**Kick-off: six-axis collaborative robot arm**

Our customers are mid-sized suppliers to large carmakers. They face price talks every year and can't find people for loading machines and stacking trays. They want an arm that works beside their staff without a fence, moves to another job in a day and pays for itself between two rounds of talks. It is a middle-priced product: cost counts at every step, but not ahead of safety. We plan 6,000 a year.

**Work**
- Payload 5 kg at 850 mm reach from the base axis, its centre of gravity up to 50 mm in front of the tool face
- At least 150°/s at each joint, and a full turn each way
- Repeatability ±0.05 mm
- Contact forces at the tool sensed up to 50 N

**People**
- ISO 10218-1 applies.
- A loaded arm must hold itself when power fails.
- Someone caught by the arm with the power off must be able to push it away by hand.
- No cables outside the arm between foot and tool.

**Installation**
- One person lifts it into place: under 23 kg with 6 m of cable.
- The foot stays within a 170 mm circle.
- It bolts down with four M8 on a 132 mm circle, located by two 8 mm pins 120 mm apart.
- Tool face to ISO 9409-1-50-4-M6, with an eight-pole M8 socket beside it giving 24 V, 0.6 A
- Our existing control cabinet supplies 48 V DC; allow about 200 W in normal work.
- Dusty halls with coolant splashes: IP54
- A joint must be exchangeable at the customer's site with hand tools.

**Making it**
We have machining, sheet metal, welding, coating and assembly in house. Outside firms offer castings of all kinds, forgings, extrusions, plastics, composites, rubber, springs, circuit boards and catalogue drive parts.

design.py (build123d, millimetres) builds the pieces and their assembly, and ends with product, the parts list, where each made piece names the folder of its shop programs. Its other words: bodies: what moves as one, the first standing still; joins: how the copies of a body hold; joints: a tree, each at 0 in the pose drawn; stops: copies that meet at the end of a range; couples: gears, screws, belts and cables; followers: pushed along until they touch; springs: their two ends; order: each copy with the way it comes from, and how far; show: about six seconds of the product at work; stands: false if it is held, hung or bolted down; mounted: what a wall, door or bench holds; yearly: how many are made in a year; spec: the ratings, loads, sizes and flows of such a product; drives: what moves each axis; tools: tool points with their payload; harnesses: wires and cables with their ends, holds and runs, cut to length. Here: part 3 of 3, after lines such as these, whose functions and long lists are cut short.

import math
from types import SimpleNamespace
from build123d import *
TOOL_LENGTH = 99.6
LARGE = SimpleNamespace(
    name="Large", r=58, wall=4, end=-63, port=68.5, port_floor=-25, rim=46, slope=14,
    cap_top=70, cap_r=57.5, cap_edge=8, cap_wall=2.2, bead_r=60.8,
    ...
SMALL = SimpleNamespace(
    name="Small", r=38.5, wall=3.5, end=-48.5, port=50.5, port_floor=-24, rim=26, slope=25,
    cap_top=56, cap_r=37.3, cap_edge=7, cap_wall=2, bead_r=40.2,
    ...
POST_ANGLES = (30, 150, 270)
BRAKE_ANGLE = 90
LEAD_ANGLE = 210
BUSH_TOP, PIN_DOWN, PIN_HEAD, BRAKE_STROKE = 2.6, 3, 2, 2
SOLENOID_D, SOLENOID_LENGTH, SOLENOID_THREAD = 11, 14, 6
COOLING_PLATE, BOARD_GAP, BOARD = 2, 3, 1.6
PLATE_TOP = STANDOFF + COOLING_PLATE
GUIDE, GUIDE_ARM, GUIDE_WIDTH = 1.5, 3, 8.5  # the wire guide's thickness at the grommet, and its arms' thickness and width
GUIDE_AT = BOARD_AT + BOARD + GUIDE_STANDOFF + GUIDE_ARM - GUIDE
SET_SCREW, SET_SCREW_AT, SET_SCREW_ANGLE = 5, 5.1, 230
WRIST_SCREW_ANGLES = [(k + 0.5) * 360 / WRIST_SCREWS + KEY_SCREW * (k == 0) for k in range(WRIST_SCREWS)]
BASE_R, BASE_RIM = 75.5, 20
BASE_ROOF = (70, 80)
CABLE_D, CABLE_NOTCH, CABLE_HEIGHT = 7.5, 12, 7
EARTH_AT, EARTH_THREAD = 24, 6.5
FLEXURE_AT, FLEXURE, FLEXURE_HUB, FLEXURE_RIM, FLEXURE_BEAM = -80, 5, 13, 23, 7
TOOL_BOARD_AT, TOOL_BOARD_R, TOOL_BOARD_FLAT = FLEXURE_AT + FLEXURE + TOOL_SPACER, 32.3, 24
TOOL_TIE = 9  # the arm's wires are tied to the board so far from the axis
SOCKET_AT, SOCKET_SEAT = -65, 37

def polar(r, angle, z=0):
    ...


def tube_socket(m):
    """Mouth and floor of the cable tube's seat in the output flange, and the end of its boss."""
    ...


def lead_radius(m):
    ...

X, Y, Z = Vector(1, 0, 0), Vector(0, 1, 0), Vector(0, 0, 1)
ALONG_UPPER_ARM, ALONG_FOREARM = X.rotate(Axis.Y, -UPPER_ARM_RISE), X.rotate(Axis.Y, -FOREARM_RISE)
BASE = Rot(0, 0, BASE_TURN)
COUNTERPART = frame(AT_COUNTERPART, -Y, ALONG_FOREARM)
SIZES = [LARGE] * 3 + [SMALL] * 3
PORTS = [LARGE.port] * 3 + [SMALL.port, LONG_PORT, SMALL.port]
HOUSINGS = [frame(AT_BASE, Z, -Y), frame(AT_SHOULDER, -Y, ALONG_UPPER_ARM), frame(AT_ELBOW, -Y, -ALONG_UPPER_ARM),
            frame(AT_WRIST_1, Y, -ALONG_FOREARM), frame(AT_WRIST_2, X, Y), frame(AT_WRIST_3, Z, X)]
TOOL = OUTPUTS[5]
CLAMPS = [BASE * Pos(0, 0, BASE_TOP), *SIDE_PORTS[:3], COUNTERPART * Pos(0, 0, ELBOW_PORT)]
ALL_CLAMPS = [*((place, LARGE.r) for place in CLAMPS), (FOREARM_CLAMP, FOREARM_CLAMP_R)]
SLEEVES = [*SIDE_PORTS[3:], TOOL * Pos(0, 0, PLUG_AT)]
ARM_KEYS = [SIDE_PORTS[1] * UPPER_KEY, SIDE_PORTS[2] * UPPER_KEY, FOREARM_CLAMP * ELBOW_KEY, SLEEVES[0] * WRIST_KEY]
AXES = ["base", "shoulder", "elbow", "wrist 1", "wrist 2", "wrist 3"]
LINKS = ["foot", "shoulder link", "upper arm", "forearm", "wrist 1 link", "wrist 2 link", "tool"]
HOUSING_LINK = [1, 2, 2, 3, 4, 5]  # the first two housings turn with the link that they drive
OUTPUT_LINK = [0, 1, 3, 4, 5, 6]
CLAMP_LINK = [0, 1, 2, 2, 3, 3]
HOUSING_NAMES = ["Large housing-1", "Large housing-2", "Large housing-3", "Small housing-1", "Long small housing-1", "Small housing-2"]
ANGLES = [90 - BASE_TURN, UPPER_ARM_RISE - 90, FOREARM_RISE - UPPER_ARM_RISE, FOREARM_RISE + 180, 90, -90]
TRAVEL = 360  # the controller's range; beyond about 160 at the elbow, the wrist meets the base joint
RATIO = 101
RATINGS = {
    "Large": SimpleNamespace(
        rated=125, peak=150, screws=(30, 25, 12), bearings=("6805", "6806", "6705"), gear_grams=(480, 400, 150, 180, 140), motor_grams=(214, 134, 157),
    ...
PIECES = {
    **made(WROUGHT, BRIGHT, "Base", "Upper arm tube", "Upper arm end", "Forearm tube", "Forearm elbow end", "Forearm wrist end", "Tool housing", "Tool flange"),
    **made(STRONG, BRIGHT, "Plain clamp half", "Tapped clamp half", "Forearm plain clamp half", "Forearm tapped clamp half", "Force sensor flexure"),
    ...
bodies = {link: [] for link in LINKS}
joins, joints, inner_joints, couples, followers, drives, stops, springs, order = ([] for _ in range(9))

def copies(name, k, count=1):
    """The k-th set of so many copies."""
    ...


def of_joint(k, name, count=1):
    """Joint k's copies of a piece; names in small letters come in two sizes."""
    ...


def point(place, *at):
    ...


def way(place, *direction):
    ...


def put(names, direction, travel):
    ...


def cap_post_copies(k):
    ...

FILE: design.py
def describe_module(k):
    """Bodies, joins, joints and drive of joint module k."""
    m, axis, place, housing = SIZES[k], AXES[k], HOUSINGS[k], HOUSING_NAMES[k]
    up, link, rating = way(place, Z), LINKS[HOUSING_LINK[k]], RATINGS[m.name]

    def one(*names):
        return [of_joint(k, name)[0] for name in names]

    bodies[link] += [
        housing, *one("cap", "cap gasket", "gear bearing outer ring", "flexspline", "shaft seal", "wear ring", "stator", "windings",
                      "rear bearing outer ring", "tube bearing outer ring", "bearing plate", "cooling plate", "drive board", "wire guide",
                      "grease shield", "inner seal", "grommet", "brake bush", "brake spring", "Brake solenoid", "Thermal pad"),
        *of_joint(k, "cap screw", len(m.cap_posts)), *cap_post_copies(k), *of_joint(k, "gear screw", m.gear_screws), *of_joint(k, "Plate dowel", 2),
        *(c for name in ("Plate standoff", "Board spacer", "Guide standoff", "Guide screw") for c in of_joint(k, name, 3))]
    bodies[LINKS[OUTPUT_LINK[k]]] += [
        *one("gear bearing inner ring", "circular spline", "output flange", "cable tube", "front bearing outer ring",
             "preload washer", "tube bearing inner ring", "encoder hub", "Hub set screw", "output encoder ring"),
        *of_joint(k, "output screw", m.gear_screws)]
    bodies[f"{axis} rotor"] = [
        *one("motor shaft", "rotor", "wave generator", "front bearing inner ring", "rear bearing inner ring", "snap ring", "wave washer",
             "locking ring", "motor encoder ring"), *of_joint(k, "brake spacer", 2), *of_joint(k, "friction ring", 2)]
    bodies.update({f"{axis} brake star": one("brake star"), f"{axis} brake pin": one("brake pin"), f"{axis} plunger": one("Solenoid plunger")})

    joins.extend([housing, *one(name), how] for name, how in (("stator", "glue"), ("shaft seal", "press"), ("wear ring", "press")))
    joins.extend([*one(a, b), how] for a, b, how in (
        ("rotor", "motor shaft", "glue"), ("wave generator", "motor shaft", "press"), ("locking ring", "motor shaft", "press"),
        ("front bearing inner ring", "motor shaft", "press"), ("rear bearing inner ring", "motor shaft", "press"), ("snap ring", "motor shaft", "snap"),
        ("rear bearing outer ring", "bearing plate", "glue"), ("tube bearing outer ring", "wire guide", "glue"),
        ("tube bearing inner ring", "encoder hub", "press"), ("inner seal", "grease shield", "press"),
        ("cable tube", "output flange", "press"), ("output encoder ring", "encoder hub", "glue"),
        ("motor encoder ring", "locking ring", "glue"), ("brake bush", "bearing plate", "press"), ("Thermal pad", "cooling plate", "glue")))
    joins.extend([dowel, *one("bearing plate"), "press"] for dowel in of_joint(k, "Plate dowel", 2))

    brake = polar(m.pin_at, BRAKE_ANGLE, m.deck)
    joints.append({"name": axis, "type": "hinge", "on": LINKS[k], "moves": LINKS[k + 1], "at": place.position, "axis": up,
                   "range": [-TRAVEL - ANGLES[k], TRAVEL - ANGLES[k]]})
    inner_joints.append({"name": f"{axis} motor", "type": "hinge", "on": link, "moves": f"{axis} rotor", "at": place.position, "axis": up})
    # The star turns with the rotor, and slips on it only when the pin stops it
    inner_joints.append({"name": f"{axis} brake slip", "type": "hinge", "on": f"{axis} rotor", "moves": f"{axis} brake star", "at": place.position, "axis": up,
                         "holds_by": [of_joint(k, "friction ring", 2)[1], *one("brake star")]})
    slide = {"type": "slide", "on": link, "at": point(place, brake), "axis": up, "range": [0, BRAKE_STROKE]}
    # The plunger is held down by the coil's current, not by friction; without current the spring sets the brake
    inner_joints.append({"name": f"{axis} solenoid", "moves": f"{axis} plunger", **slide, "holds_by": one("Brake solenoid", "Solenoid plunger")})
    inner_joints.append({"name": f"{axis} brake", "moves": f"{axis} brake pin", **slide})
    followers.append({"joint": f"{axis} brake", "between": one("brake pin", "Solenoid plunger"), "toward": 1})
    couples.append({"follows": f"{axis} motor", "drive": axis, "ratio": RATIO if OUTPUT_LINK[k] > k else -RATIO,
                    "between": one("wave generator", "circular spline"), "unit": True})
    drives.append({"joint": axis, "by": one("stator", "rotor"), "rated": rating.rated, "peak": rating.peak, "speed": 180, "brake": True})
    stops.append({"joint": f"{axis} solenoid", "at": 0, "between": one("Solenoid plunger", "Brake solenoid")})
    stops.append({"joint": f"{axis} solenoid", "at": BRAKE_STROKE, "between": one("Solenoid plunger", "Brake solenoid")})
    springs.append({"copy": one("brake spring")[0], "from": [link, point(place, brake)], "to": [f"{axis} brake pin", point(place, brake + Z * PIN_DOWN)]})


def build_module(k):
    """Joint module k is put together on the bench, without its cap."""
    m, axis, up = SIZES[k], AXES[k], way(HOUSINGS[k], Z)

    def one(*names):
        return [of_joint(k, name)[0] for name in names]

    def bearing(where):
        return one(f"{where} bearing inner ring", f"{where} bearing outer ring")

    spacers, linings = of_joint(k, "brake spacer", 2), of_joint(k, "friction ring", 2)
    brake_stack = [spacers[0], linings[0], *one("brake star"), linings[1], spacers[1], *one("wave washer", "locking ring", "motor encoder ring")]
    order.append({"group": f"{axis} motor shaft", "steps": [
        {"put": one("motor shaft")}, put(one("rotor"), up, 60), put(bearing("rear"), up, 40), put(one("snap ring"), up, 25)]})
    order.append({"group": f"{axis} bearing plate", "steps": [
        {"put": one("bearing plate")}, put(one("brake bush"), up, 15), put(of_joint(k, "Plate dowel", 2), up, 10)]})
    order.append({"group": f"{axis} grease shield", "steps": [{"put": one("grease shield")}, put(one("inner seal"), up, 15)]})
    order.append({"group": f"{axis} output", "steps": [{"put": one("output flange")}, put(one("cable tube"), up, 25), put(one("preload washer"), up, 120)]})
    order.append({"group": f"{axis} output encoder", "steps": [
        {"put": one("encoder hub")}, put(bearing("tube"), up, 15), put(one("output encoder ring"), -up, 10), put(one("wire guide"), up, 15), put(one("grommet"), up, 15)]})
    # Wave generator, front bearing and locking ring are pressed on while both ends of the shaft are bare: an anvil at the other end spares the bearings
    order.append({"group": f"{axis} joint", "steps": [
        {"put": [HOUSING_NAMES[k]]}, put(one("stator", "windings"), -up, 80), put(f"@{axis} bearing plate", up, 70), put(of_joint(k, "Plate standoff", 3), up, 65),
        put(f"@{axis} motor shaft", -up, 100), put(f"@{axis} grease shield", -up, 50),
        put(one("wave generator", "flexspline", "circular spline") + bearing("gear"), -up, 50), put(of_joint(k, "gear screw", m.gear_screws), -up, 55),
        put(bearing("front"), -up, 15), *(put(name, up, 70) for name in one("brake spring", "brake pin") + brake_stack),
        put(one("shaft seal"), -up, 15), put(one("wear ring"), -up, 10), put(f"@{axis} output", -up, 115), put(of_joint(k, "output screw", m.gear_screws), -up, 40),
        *(put(name, up, 60) for name in (one("cooling plate"), one("Brake solenoid", "Solenoid plunger"), one("Thermal pad"),
                                         of_joint(k, "Board spacer", 3), one("drive board"), of_joint(k, "Guide standoff", 3),
                                         f"@{axis} output encoder", of_joint(k, "Guide screw", 3))),
        put(one("Hub set screw"), way(HOUSINGS[k], polar(1, SET_SCREW_ANGLE)), 12), put(cap_post_copies(k), up, 60)]})


def close_clamp(k):
    place, r = ALL_CLAMPS[k]
    names = ("Tapped clamp half", "Plain clamp half", "Large flat ring") if r == LARGE.r else ("Forearm tapped clamp half", "Forearm plain clamp half", "Forearm flat ring")
    tapped, plain, ring = (copies(name, k % len(CLAMPS))[0] for name in names)
    screws, seals, side = copies("Clamp screw", k, 2), copies("Clamp seal", k, 2), way(place, Y)
    bodies[LINKS[CLAMP_LINK[k]]] += [tapped, plain, ring, *screws, *seals]
    joins.extend([half, flange, "clamp"] for half in (tapped, plain) for flange in CLAMPED[k])
    joins.extend([seal, tapped, "glue"] for seal in seals)
    order.extend([put(tapped, -side, 70), put(seals, side, 70), put(plain, side, 70), put(screws, side, 60), {"put": [ring], "in_place": "opened"}])


def close_sleeve(k):
    sunk, button, ring = copies("Wrist countersunk screw", k, 4), copies("Wrist screw", k, 4), copies("Small flat ring", k)
    bodies[LINKS[k + 3]] += sunk + button + ring
    for screw, angle in zip(sunk + button, WRIST_SCREW_ANGLES[::2] + WRIST_SCREW_ANGLES[1::2]):
        order.append(put(screw, way(SLEEVES[k], polar(1, angle)), 12))
    order.append({"put": ring, "in_place": "opened"})


def close_cap(k):
    up = way(HOUSINGS[k], Z)
    order.extend([put(of_joint(k, "cap gasket"), up, 50), put(of_joint(k, "cap"), up, 50), put(of_joint(k, "cap screw", len(SIZES[k].cap_posts)), up, 25)])


CLAMPED = [("Base-1", "Large output flange-1"), ("Large housing-1", "Large output flange-2"), ("Large housing-2", "Upper arm end-1"),
           ("Large housing-3", "Upper arm end-2"), ("Elbow counterpart-1", "Large output flange-3"), ("Elbow counterpart-1", "Forearm elbow end-1")]
bodies["foot"] += ["Base-1", "Cable gland-1", "Cable bush-1", "Earth screw-1"]
bodies["upper arm"] += ["Upper arm tube-1", "Upper arm end-1", "Upper arm end-2", *copies("Arm key", 0, 2)]
bodies["forearm"] += ["Elbow counterpart-1", "Forearm elbow end-1", "Forearm tube-1", "Forearm wrist end-1", *copies("Arm key", 1, 2)]
bodies["tool"] += ["Tool housing-1", "Tool flange-1", "Tool seal-1", "Force sensor flexure-1", "Strain gauge foil-1", "Tool board-1", "Tool socket-1",
                   *copies("Sensor dowel", 0, 3), *copies("Sensor rim screw", 0, 6), *copies("Sensor hub screw", 0, 6),
                   *copies("Tool spacer", 0, 4), *copies("Tool board screw", 0, 4)]
joins += [["Upper arm end-1", "Upper arm tube-1", "glue"], ["Upper arm end-2", "Upper arm tube-1", "glue"],
          ["Forearm elbow end-1", "Forearm tube-1", "glue"], ["Forearm wrist end-1", "Forearm tube-1", "glue"],
          ["Sensor dowel-1", "Tool flange-1", "press"], ["Sensor dowel-2", "Tool flange-1", "press"], ["Sensor dowel-3", "Tool housing-1", "press"],
          ["Strain gauge foil-1", "Force sensor flexure-1", "glue"], ["Cable bush-1", "Base-1", "glue"]]

for joint in range(6):
    describe_module(joint)
    build_module(joint)
for key, place, end in zip(copies("Arm key", 0, 4), ARM_KEYS, ("Upper arm end-1", "Upper arm end-2", "Forearm elbow end-1", "Forearm wrist end-1")):
    joins.append([key, end, "glue"])
    order.append({"group": f"keyed {end}", "steps": [{"put": [end]}, put(key, way(place, Z), 25)]})
order += [
    {"group": "upper arm", "steps": [
        {"put": ["Upper arm tube-1"]}, put("@keyed Upper arm end-1", -ALONG_UPPER_ARM, 35), put("@keyed Upper arm end-2", ALONG_UPPER_ARM, 35)]},
    {"group": "forearm", "steps": [
        {"put": ["Forearm tube-1"]}, put("@keyed Forearm elbow end-1", -ALONG_FOREARM, 35), put("@keyed Forearm wrist end-1", ALONG_FOREARM, 35)]},
    {"group": "tool flange", "steps": [{"put": ["Tool flange-1"]}, put(copies("Sensor dowel", 0, 2), Z, 10), put("Tool seal-1", Z, 20)]},
    {"group": "tool end", "steps": [
        {"put": ["Tool housing-1"]}, put("Sensor dowel-3", Z, 40), put("Force sensor flexure-1", Z, 35), put("Strain gauge foil-1", Z, 30),
        put(copies("Sensor rim screw", 0, 6), Z, 40),
        put("@tool flange", -Z, 20), put(copies("Sensor hub screw", 0, 6), Z, 40), put(copies("Tool spacer", 0, 4), Z, 35),
        put("Tool socket-1", way(TOOL, X), 10), put("Tool board-1", Z, 25), put(copies("Tool board screw", 0, 4), Z, 30)]},
    {"put": ["Base-1"]}, put("Cable gland-1", -Z, 70), put("Cable bush-1", -Z, 20), put("Earth screw-1", Z, 35),
]
for connection, (piece, direction) in enumerate([("@base joint", Z), ("@shoulder joint", -Y), ("@upper arm", ALONG_UPPER_ARM),
                                                 ("@elbow joint", ALONG_UPPER_ARM), ("Elbow counterpart-1", Y), ("@forearm", ALONG_FOREARM)]):
    order.append(put(piece, direction, 30))
    close_clamp(connection)
for connection, (piece, direction) in enumerate([("@wrist 1 joint", ALONG_FOREARM), ("@wrist 2 joint", -Y), ("@wrist 3 joint", -X), ("@tool end", -Z)]):
    order.append(put(piece, direction, 30))
    close_sleeve(connection)
for joint in range(6):
    close_cap(joint)

# ---------------------------------------------------------------- wiring
#
# Rails: 48 V from the control box, 5 A without end and 12 A peak behind its slow 8 A fuse, chained from board to board with the RS-485 bus.
#        Each pole is three fine wires on three 5 A contacts.
#        The three wrists and the tool draw 2.2 A of it without end, and up to 4 A for the tenth of a second of speeding up:
#        their poles, of two wires on two 2 A contacts, lie behind a slow 3 A fuse on the elbow's board (J7), and the tool board behind 1 A of its own.
#        12 V (gate drivers), 5 V (encoders) and 3.3 V (logic) from converters on each drive board.
#        24 V 0.6 A (tool socket) and 3.3 V 0.1 A (logic, strain gauges) from converters on the tool board.
# Each bus plug has a TVS array beside it.
# Each motor hangs on the three half bridges of its drive board (J5); a large one by two 10 A contacts a phase, for 19.3 A of crest at peak torque.
# Each brake solenoid hangs on 48 V behind a 0.5 A fuse, and on two switches in series (J6).
# Each encoder ring is read on that board, without a cable, by a processor of its own; either of the two can stop the motor and set the brake.
# The strain gauges go to the tool board's converters (J3), the tool socket to its inputs and outputs (J2).
# Braking resistor and stop button belong to the control box. It brakes the arm with its motors and then cuts the 48 V;
# under 39 V each board lets its gates and its solenoid go, whatever the processors do, and the springs lift the brake pins.
# A full turn twists the wires on a joint's axis by up to 2770 degrees a metre (large) or 3400 (small); they bear 3270 and 3950, and lie loose in a sleeve.
# Each harness is tied into its first joint before the next link is mated, and is fed through each link and joint while that is held off.

BUS_NETS, MOTOR_NETS, BRAKE_NETS = ("BUS_A", "BUS_B"), ("U", "V_OUT", "W_OUT"), ("BRAKE_FEED", "BRAKE")
SOCKET_NETS = ("AI3", "AI2", "TO0", "TO1", "+24V", "TI0", "TI1", "GND")
GAUGE_NETS = ("+3V3", *(f"GAUGE{k}{sign}" for k in range(1, 7) for sign in "PN"), "GND")
COLOURS = {"+48V": "red", "GND": "black", "BUS_A": "white", "BUS_B": "orange", "U": "red", "V_OUT": "white", "W_OUT": "black", "BRAKE_FEED": "red", "BRAKE": "blue"}
DIN_47100 = ("white", "brown", "green", "yellow", "grey", "pink", "blue", "red", "black", "violet", "grey-pink", "red-blue", "white-green", "brown-green")
# For each way: where the fitter leads it in the joint's frame, after its free length where it ends in that joint
WAYS = {
    "Large": SimpleNamespace(
        power="0.25 mm2", a_pole=3, motor_wire="AWG18", a_phase=2, motor_amps=11.4,
        tube=[(-12, -22, 54), (-7, -8, 62), (0, 0, 50)], tube_power=[55, (18, -24, 57), (26, -13, 62)], tube_bus=[39, (19, -26, 52)],
        port=[(34, 4, 51), (44, 0, 36), (48, 0, 12), (58, 0, 1)], port_power=[60, (10, 24, 58), (-8, 25, 63)], port_bus=[70, (12, 34, 54), (-10, 36, 53)],
        motor=[85, (-33, -19, 18), (-39, -22.5, 29), (-40, -22, 50), (-38, -12, 61)], brake=[26, (11, 27, 48)], fused=[36, (17, -31, 54)]),
    "Small": SimpleNamespace(
        power="AWG26", a_pole=2, motor_wire="AWG22", a_phase=1, motor_amps=1.5,
        tube=[(-9, -16, 47), (-5, -6, 51), (0, 0, 44)], tube_power=[39, (12, -16, 47), (17, -7, 46)], tube_bus=[30, (14, -19, 44)],
        port=[(24, 2, 43), (30, 0, 28), (35, 0, 9), (42, 0, 1)], port_power=[45, (7, 17, 46), (-7, 17, 46)], port_bus=[50, (9, 23, 45), (-8, 26, 44)],
        motor=[65, (-22, -13, 11), (-27, -16, 22), (-27, -15, 38), (-23, -9, 44)], brake=[20, (9, 19, 40)]),
}
# Free lengths from tie to tie, from the base to the tool. The wires are tied untwisted with each joint at its zero, the middle of its range.
TRUNKS = [196, 248, 470, 640, 224, 200, 159]


def power_nets(m, supply="+48V"):
    return [net for net in (supply, "GND") for _ in range(WAYS[m.name].a_pole)]


def motor_nets(m):
    return [net for net in MOTOR_NETS for _ in range(WAYS[m.name].a_phase)]


def lead(place, length, *points):
    return [length, *(point(place, *p) for p in points)]


def joint_side(k, side, fused=False, **step):
    """Plugs, tie and runs where a harness enters joint k, by its cable tube or its side port; then its way out from the tie."""
    m, place, board = SIZES[k], HOUSINGS[k], of_joint(k, "drive board")[0]
    ways, tie = WAYS[m.name], f"tie {k + 1}"
    angle, refs = (POST_ANGLES[2], ("J7" if fused else "J1", "J2")) if side == "tube" else (POST_ANGLES[0], ("J3", "J4"))
    threaded = {"fitted_in_place": True} if side == "tube" else {}  # the contacts are clicked into their housings behind the tube
    ends = {f"{name} {k + 1}": {"board": board, "ref": ref, **threaded, **step} for name, ref in zip(("power", "bus"), refs)}
    holds = {tie: {"tie": of_joint(k, "wire guide")[0], "at": point(place, polar(m.tie, angle, m.deck + GUIDE_AT + GUIDE + 2.1)),
                   "along": way(place, polar(1, angle + 90)), **step}}
    runs = [[tie, *lead(place, *getattr(ways, "fused" if fused else f"{side}_power")), f"power {k + 1}"],
            {"via": [tie, *lead(place, *getattr(ways, f"{side}_bus")), f"bus {k + 1}"], "cover": "twisted"}]
    out = ways.tube + [(0, 0, tube_socket(m)[2])] if side == "tube" else ways.port + [(PORTS[k], 0, 0)]
    pins = [f"{name} {k + 1}.{pin + 1}" for name, nets in (("power", power_nets(SMALL if fused else m)), ("bus", BUS_NETS)) for pin in range(len(nets))]
    return SimpleNamespace(ends=ends, holds=holds, runs=runs, tie=tie, out=[point(place, *p) for p in out], pins=pins)


def arm_cores(m, amps, bus="AWG26"):
    """Net, size and current of each wire that feeds a joint of that size."""
    ways = WAYS[m.name]
    return [(net, ways.power, round(amps / ways.a_pole, 2)) for net in power_nets(m)] + [(net, bus, 0.05) for net in BUS_NETS]


def arm_wires(first, second, cores, supply="+48V"):
    return [[net.replace("+48V", supply), a, b, f"{size} PTFE flex {'twisted pair ' * (net in BUS_NETS)}{COLOURS[net]}", amps]
            for a, b, (net, size, amps) in zip(first, second, cores)]

def base_harness():
    side, grip, strip = joint_side(0, "tube", after="@base joint"), BASE_ROOF[0] - 8, BASE_ROOF[1] - 3
    cores = arm_cores(LARGE, 5, "0.14 mm2")
    *pins, earth = (str(k + 1) for k in range(len(cores) + 1))
    return {
        "name": "Base cable", "after": "Earth screw-1",
        "ends": {"control box": {"by": "open", "at": point(BASE, BASE_R + 120, 0, CABLE_D / 2), "out": way(BASE, -X)},
                 "strip": {"by": "strip", "at": Z * strip, "along": Z},
                 "earth": {"on": "Earth screw-1", "by": "ring M4", "at": point(BASE, EARTH_AT, 0, BASE_ROOF[1]), "out": way(BASE, polar(1, 120)), "row": Z},
                 **side.ends},
        "holds": {"bush": {"by": "Cable bush-1", "at": point(BASE, BASE_R - 4.3, 0, CABLE_HEIGHT), "along": way(BASE, X)},
                  "gland": {"by": "Cable gland-1", "at": Z * grip, "along": Z}, **side.holds},
        "runs": [["control box", 124.5, "bush", *lead(BASE, 106, (42, 0, 7), (12, 0, 20)), "gland", strip - grip, "strip"],
                 {"via": ["strip", TRUNKS[0], *side.out[::-1], side.tie], "cover": "braid"},
                 ["strip", *lead(BASE, 55, (-3, 5, strip + 5), (-3, 18, strip + 6), (9, 22, strip + 5)), "earth"], *side.runs],
        "wires": [*arm_wires([f"strip.{pin}" for pin in pins], side.pins, cores), ["PE", f"strip.{earth}", "earth.1", "0.75 mm2 PTFE flex green-yellow"]],
        "cables": [{"kind": "6x0.25 + 0.75 + 2x0.14 screened robot cable", "d": CABLE_D, "from": "control box", "to": "strip",
                    "cores": [*([net, pin, pin, f"{COLOURS[net]} {size}", amps] for pin, (net, size, amps) in zip(pins, cores)),
                              ["PE", earth, earth, "green-yellow 0.75 mm2", 0.05]]}]}


def link_harness(k, sides, amps, *between):
    """From joint k to the next; the first of the thinner wires leave by the fused outlet."""
    fused = SIZES[k] is not SIZES[k + 1]
    a, b = joint_side(k, sides[0], fused), joint_side(k + 1, sides[1], after=f"@{AXES[k + 1]} joint")
    trunk = {"via": [a.tie, TRUNKS[k + 1], *a.out, *between, *b.out[::-1], b.tie], "cover": "braid"}
    return {"name": f"{AXES[k]} to {AXES[k + 1]}".capitalize(), "after": f"@{AXES[k]} joint", "ends": a.ends | b.ends, "holds": a.holds | b.holds,
            "runs": [trunk, *a.runs, *b.runs],
            "wires": arm_wires(a.pins, b.pins, arm_cores(SIZES[k + 1], amps), "FUSED>+48V" if fused else "+48V")}


def tool_harness():
    """Tied on both sides of wrist 3, so that its twist reaches no plug."""
    side, top, cores = joint_side(5, "tube", after="@tool end"), TOOL_BOARD_AT + BOARD, arm_cores(SMALL, 0.4)
    tie = {"tie": "Tool board-1", "at": point(TOOL, 0, -TOOL_TIE, top + 1.6), "along": way(TOOL, Y)}
    trunk = {"via": [side.tie, TRUNKS[6], *side.out, "tool tie"], "cover": "braid"}
    return {"name": "Wrist 3 to tool", "after": "Tool board-1", "ends": {**side.ends, "tool": {"board": "Tool board-1", "ref": "J1"}},
            "holds": {**side.holds, "tool tie": tie}, "runs": [trunk, ["tool tie", 9, "tool"], *side.runs],
            "wires": arm_wires(side.pins, [f"tool.{k + 1}" for k in range(len(cores))], cores)}


def unit_leads(name, after, unit, board, ref, run, nets, size, amps, colours=None, **plug):
    """The leads that a bought unit comes with, to a plug on its board."""
    coloured = zip(nets, colours or map(COLOURS.get, nets))
    return {"name": name.capitalize(), "after": after, "ends": {"unit": {"by": "lead", **unit}, "plug": {"board": board, "ref": ref, **plug}},
            "runs": [["unit", *run, "plug"]],
            "wires": [[net, f"unit.{k}", f"plug.{k}", f"{size} PTFE {colour}", amps] for k, (net, colour) in enumerate(coloured, 1)]}


def joint_leads(k):
    m, place, ways = SIZES[k], HOUSINGS[k], WAYS[SIZES[k].name]
    board, windings, solenoid = (of_joint(k, name)[0] for name in ("drive board", "windings", "Brake solenoid"))
    outlet = place * Rot(0, 0, LEAD_ANGLE) * Pos(lead_radius(m), 0, m.stack[1] + m.winding) * Rot(0, 0, -90)
    motor = {"on": windings, "at": outlet.position, "out": way(place, Z),
             "pins": {str(pin): (outlet * at).position for pin, at in enumerate(GridLocations(2, 2, len(MOTOR_NETS), ways.a_phase), 1)}}
    brake = {"on": solenoid, "at": point(place, 4.4, m.pin_at, m.deck + PLATE_TOP + SOLENOID_LENGTH), "out": way(place, Z), "row": way(place, Y)}
    return [unit_leads(f"{AXES[k]} motor leads", board, motor, board, "J5", lead(place, *ways.motor), motor_nets(m), ways.motor_wire,
                       ways.motor_amps / ways.a_phase, fitted_in_place=True),
            unit_leads(f"{AXES[k]} brake leads", board, brake, board, "J6", lead(place, *ways.brake), BRAKE_NETS, "AWG30", 0.13)]


socket_pins = {str(k): point(TOOL, SOCKET_SEAT - 6, p.X, SOCKET_AT + p.Y) for k, p in enumerate([*(polar(1.8, k * 360 / 7) for k in range(7)), Vector()], 1)}
harnesses = [
    base_harness(), link_harness(0, ("port", "tube"), 4.5), link_harness(1, ("port", "port"), 3),
    link_harness(2, ("tube", "port"), 2.2, point(COUNTERPART, 15, 0, 15), point(COUNTERPART, LARGE.port, 0, 0)),
    link_harness(3, ("tube", "port"), 1.6), link_harness(4, ("tube", "port"), 0.8), tool_harness(),
    *(harness for k in range(6) for harness in joint_leads(k)),
    unit_leads("tool socket leads", "Tool board-1", {"on": "Tool socket-1", "at": socket_pins["8"], "out": way(TOOL, -X), "pins": socket_pins},
               "Tool board-1", "J2", [21], SOCKET_NETS, "AWG28", 0.6, DIN_47100, fitted_in_place=True),
    unit_leads("strain gauge leads", "Tool board-1",
               {"on": "Strain gauge foil-1", "at": point(TOOL, -FLEXURE_RIM - 5, 0, FLEXURE_AT + FLEXURE + 0.2), "out": Z, "row": way(TOOL, -Y), "pitch": 1},
               "Tool board-1", "J3", [16], GAUGE_NETS, "AWG32", 0.02, DIN_47100),
]


def move(seconds, base=0, shoulder=0, elbow=0, tilt=0, roll=0, turn=0):
    return {"move": dict(zip(AXES, (base, shoulder, elbow, shoulder + elbow + tilt, roll, turn))), "seconds": seconds}


product = {
    "name": "Six-axis collaborative robot arm, 5 kg payload",
    "yearly": 6000,
    "pieces": PIECES,
    "bodies": bodies,
    "joins": joins,
    "joints": joints + inner_joints,
    "couples": couples,
    "followers": followers,
    "drives": drives,
    "stops": stops,
    "springs": springs,
    "order": order,
    "harnesses": harnesses,
    "tools": [{"on": "Tool flange-1", "at": point(TOOL, 0, 0, -TOOL_LENGTH), "payload_kg": 5}],
    "show": [move(0.6, shoulder=-8, elbow=-1), move(0.9, shoulder=25, elbow=-30, turn=60), move(1.2, -40, 45, -35, -70, 45, 180),
             move(1.4, -90, 35, -50, turn=20), move(0.7, -90, 20, -50), move(1.5, -45, 35, -40, turn=-180), move(1.5)],
    "stands": False,
    "mounted": ["Base-1"],
    "spec": {"grams": 20700, "volts": 48, "watts": 200, "ip": 54, "mates": [["Base-1", "PCD 132"], ["Tool flange-1", "PCD 50"]],
             "loads": [{"on": "Tool flange-1", "newtons": 50, "way": [0, 0, -1]}]},
}
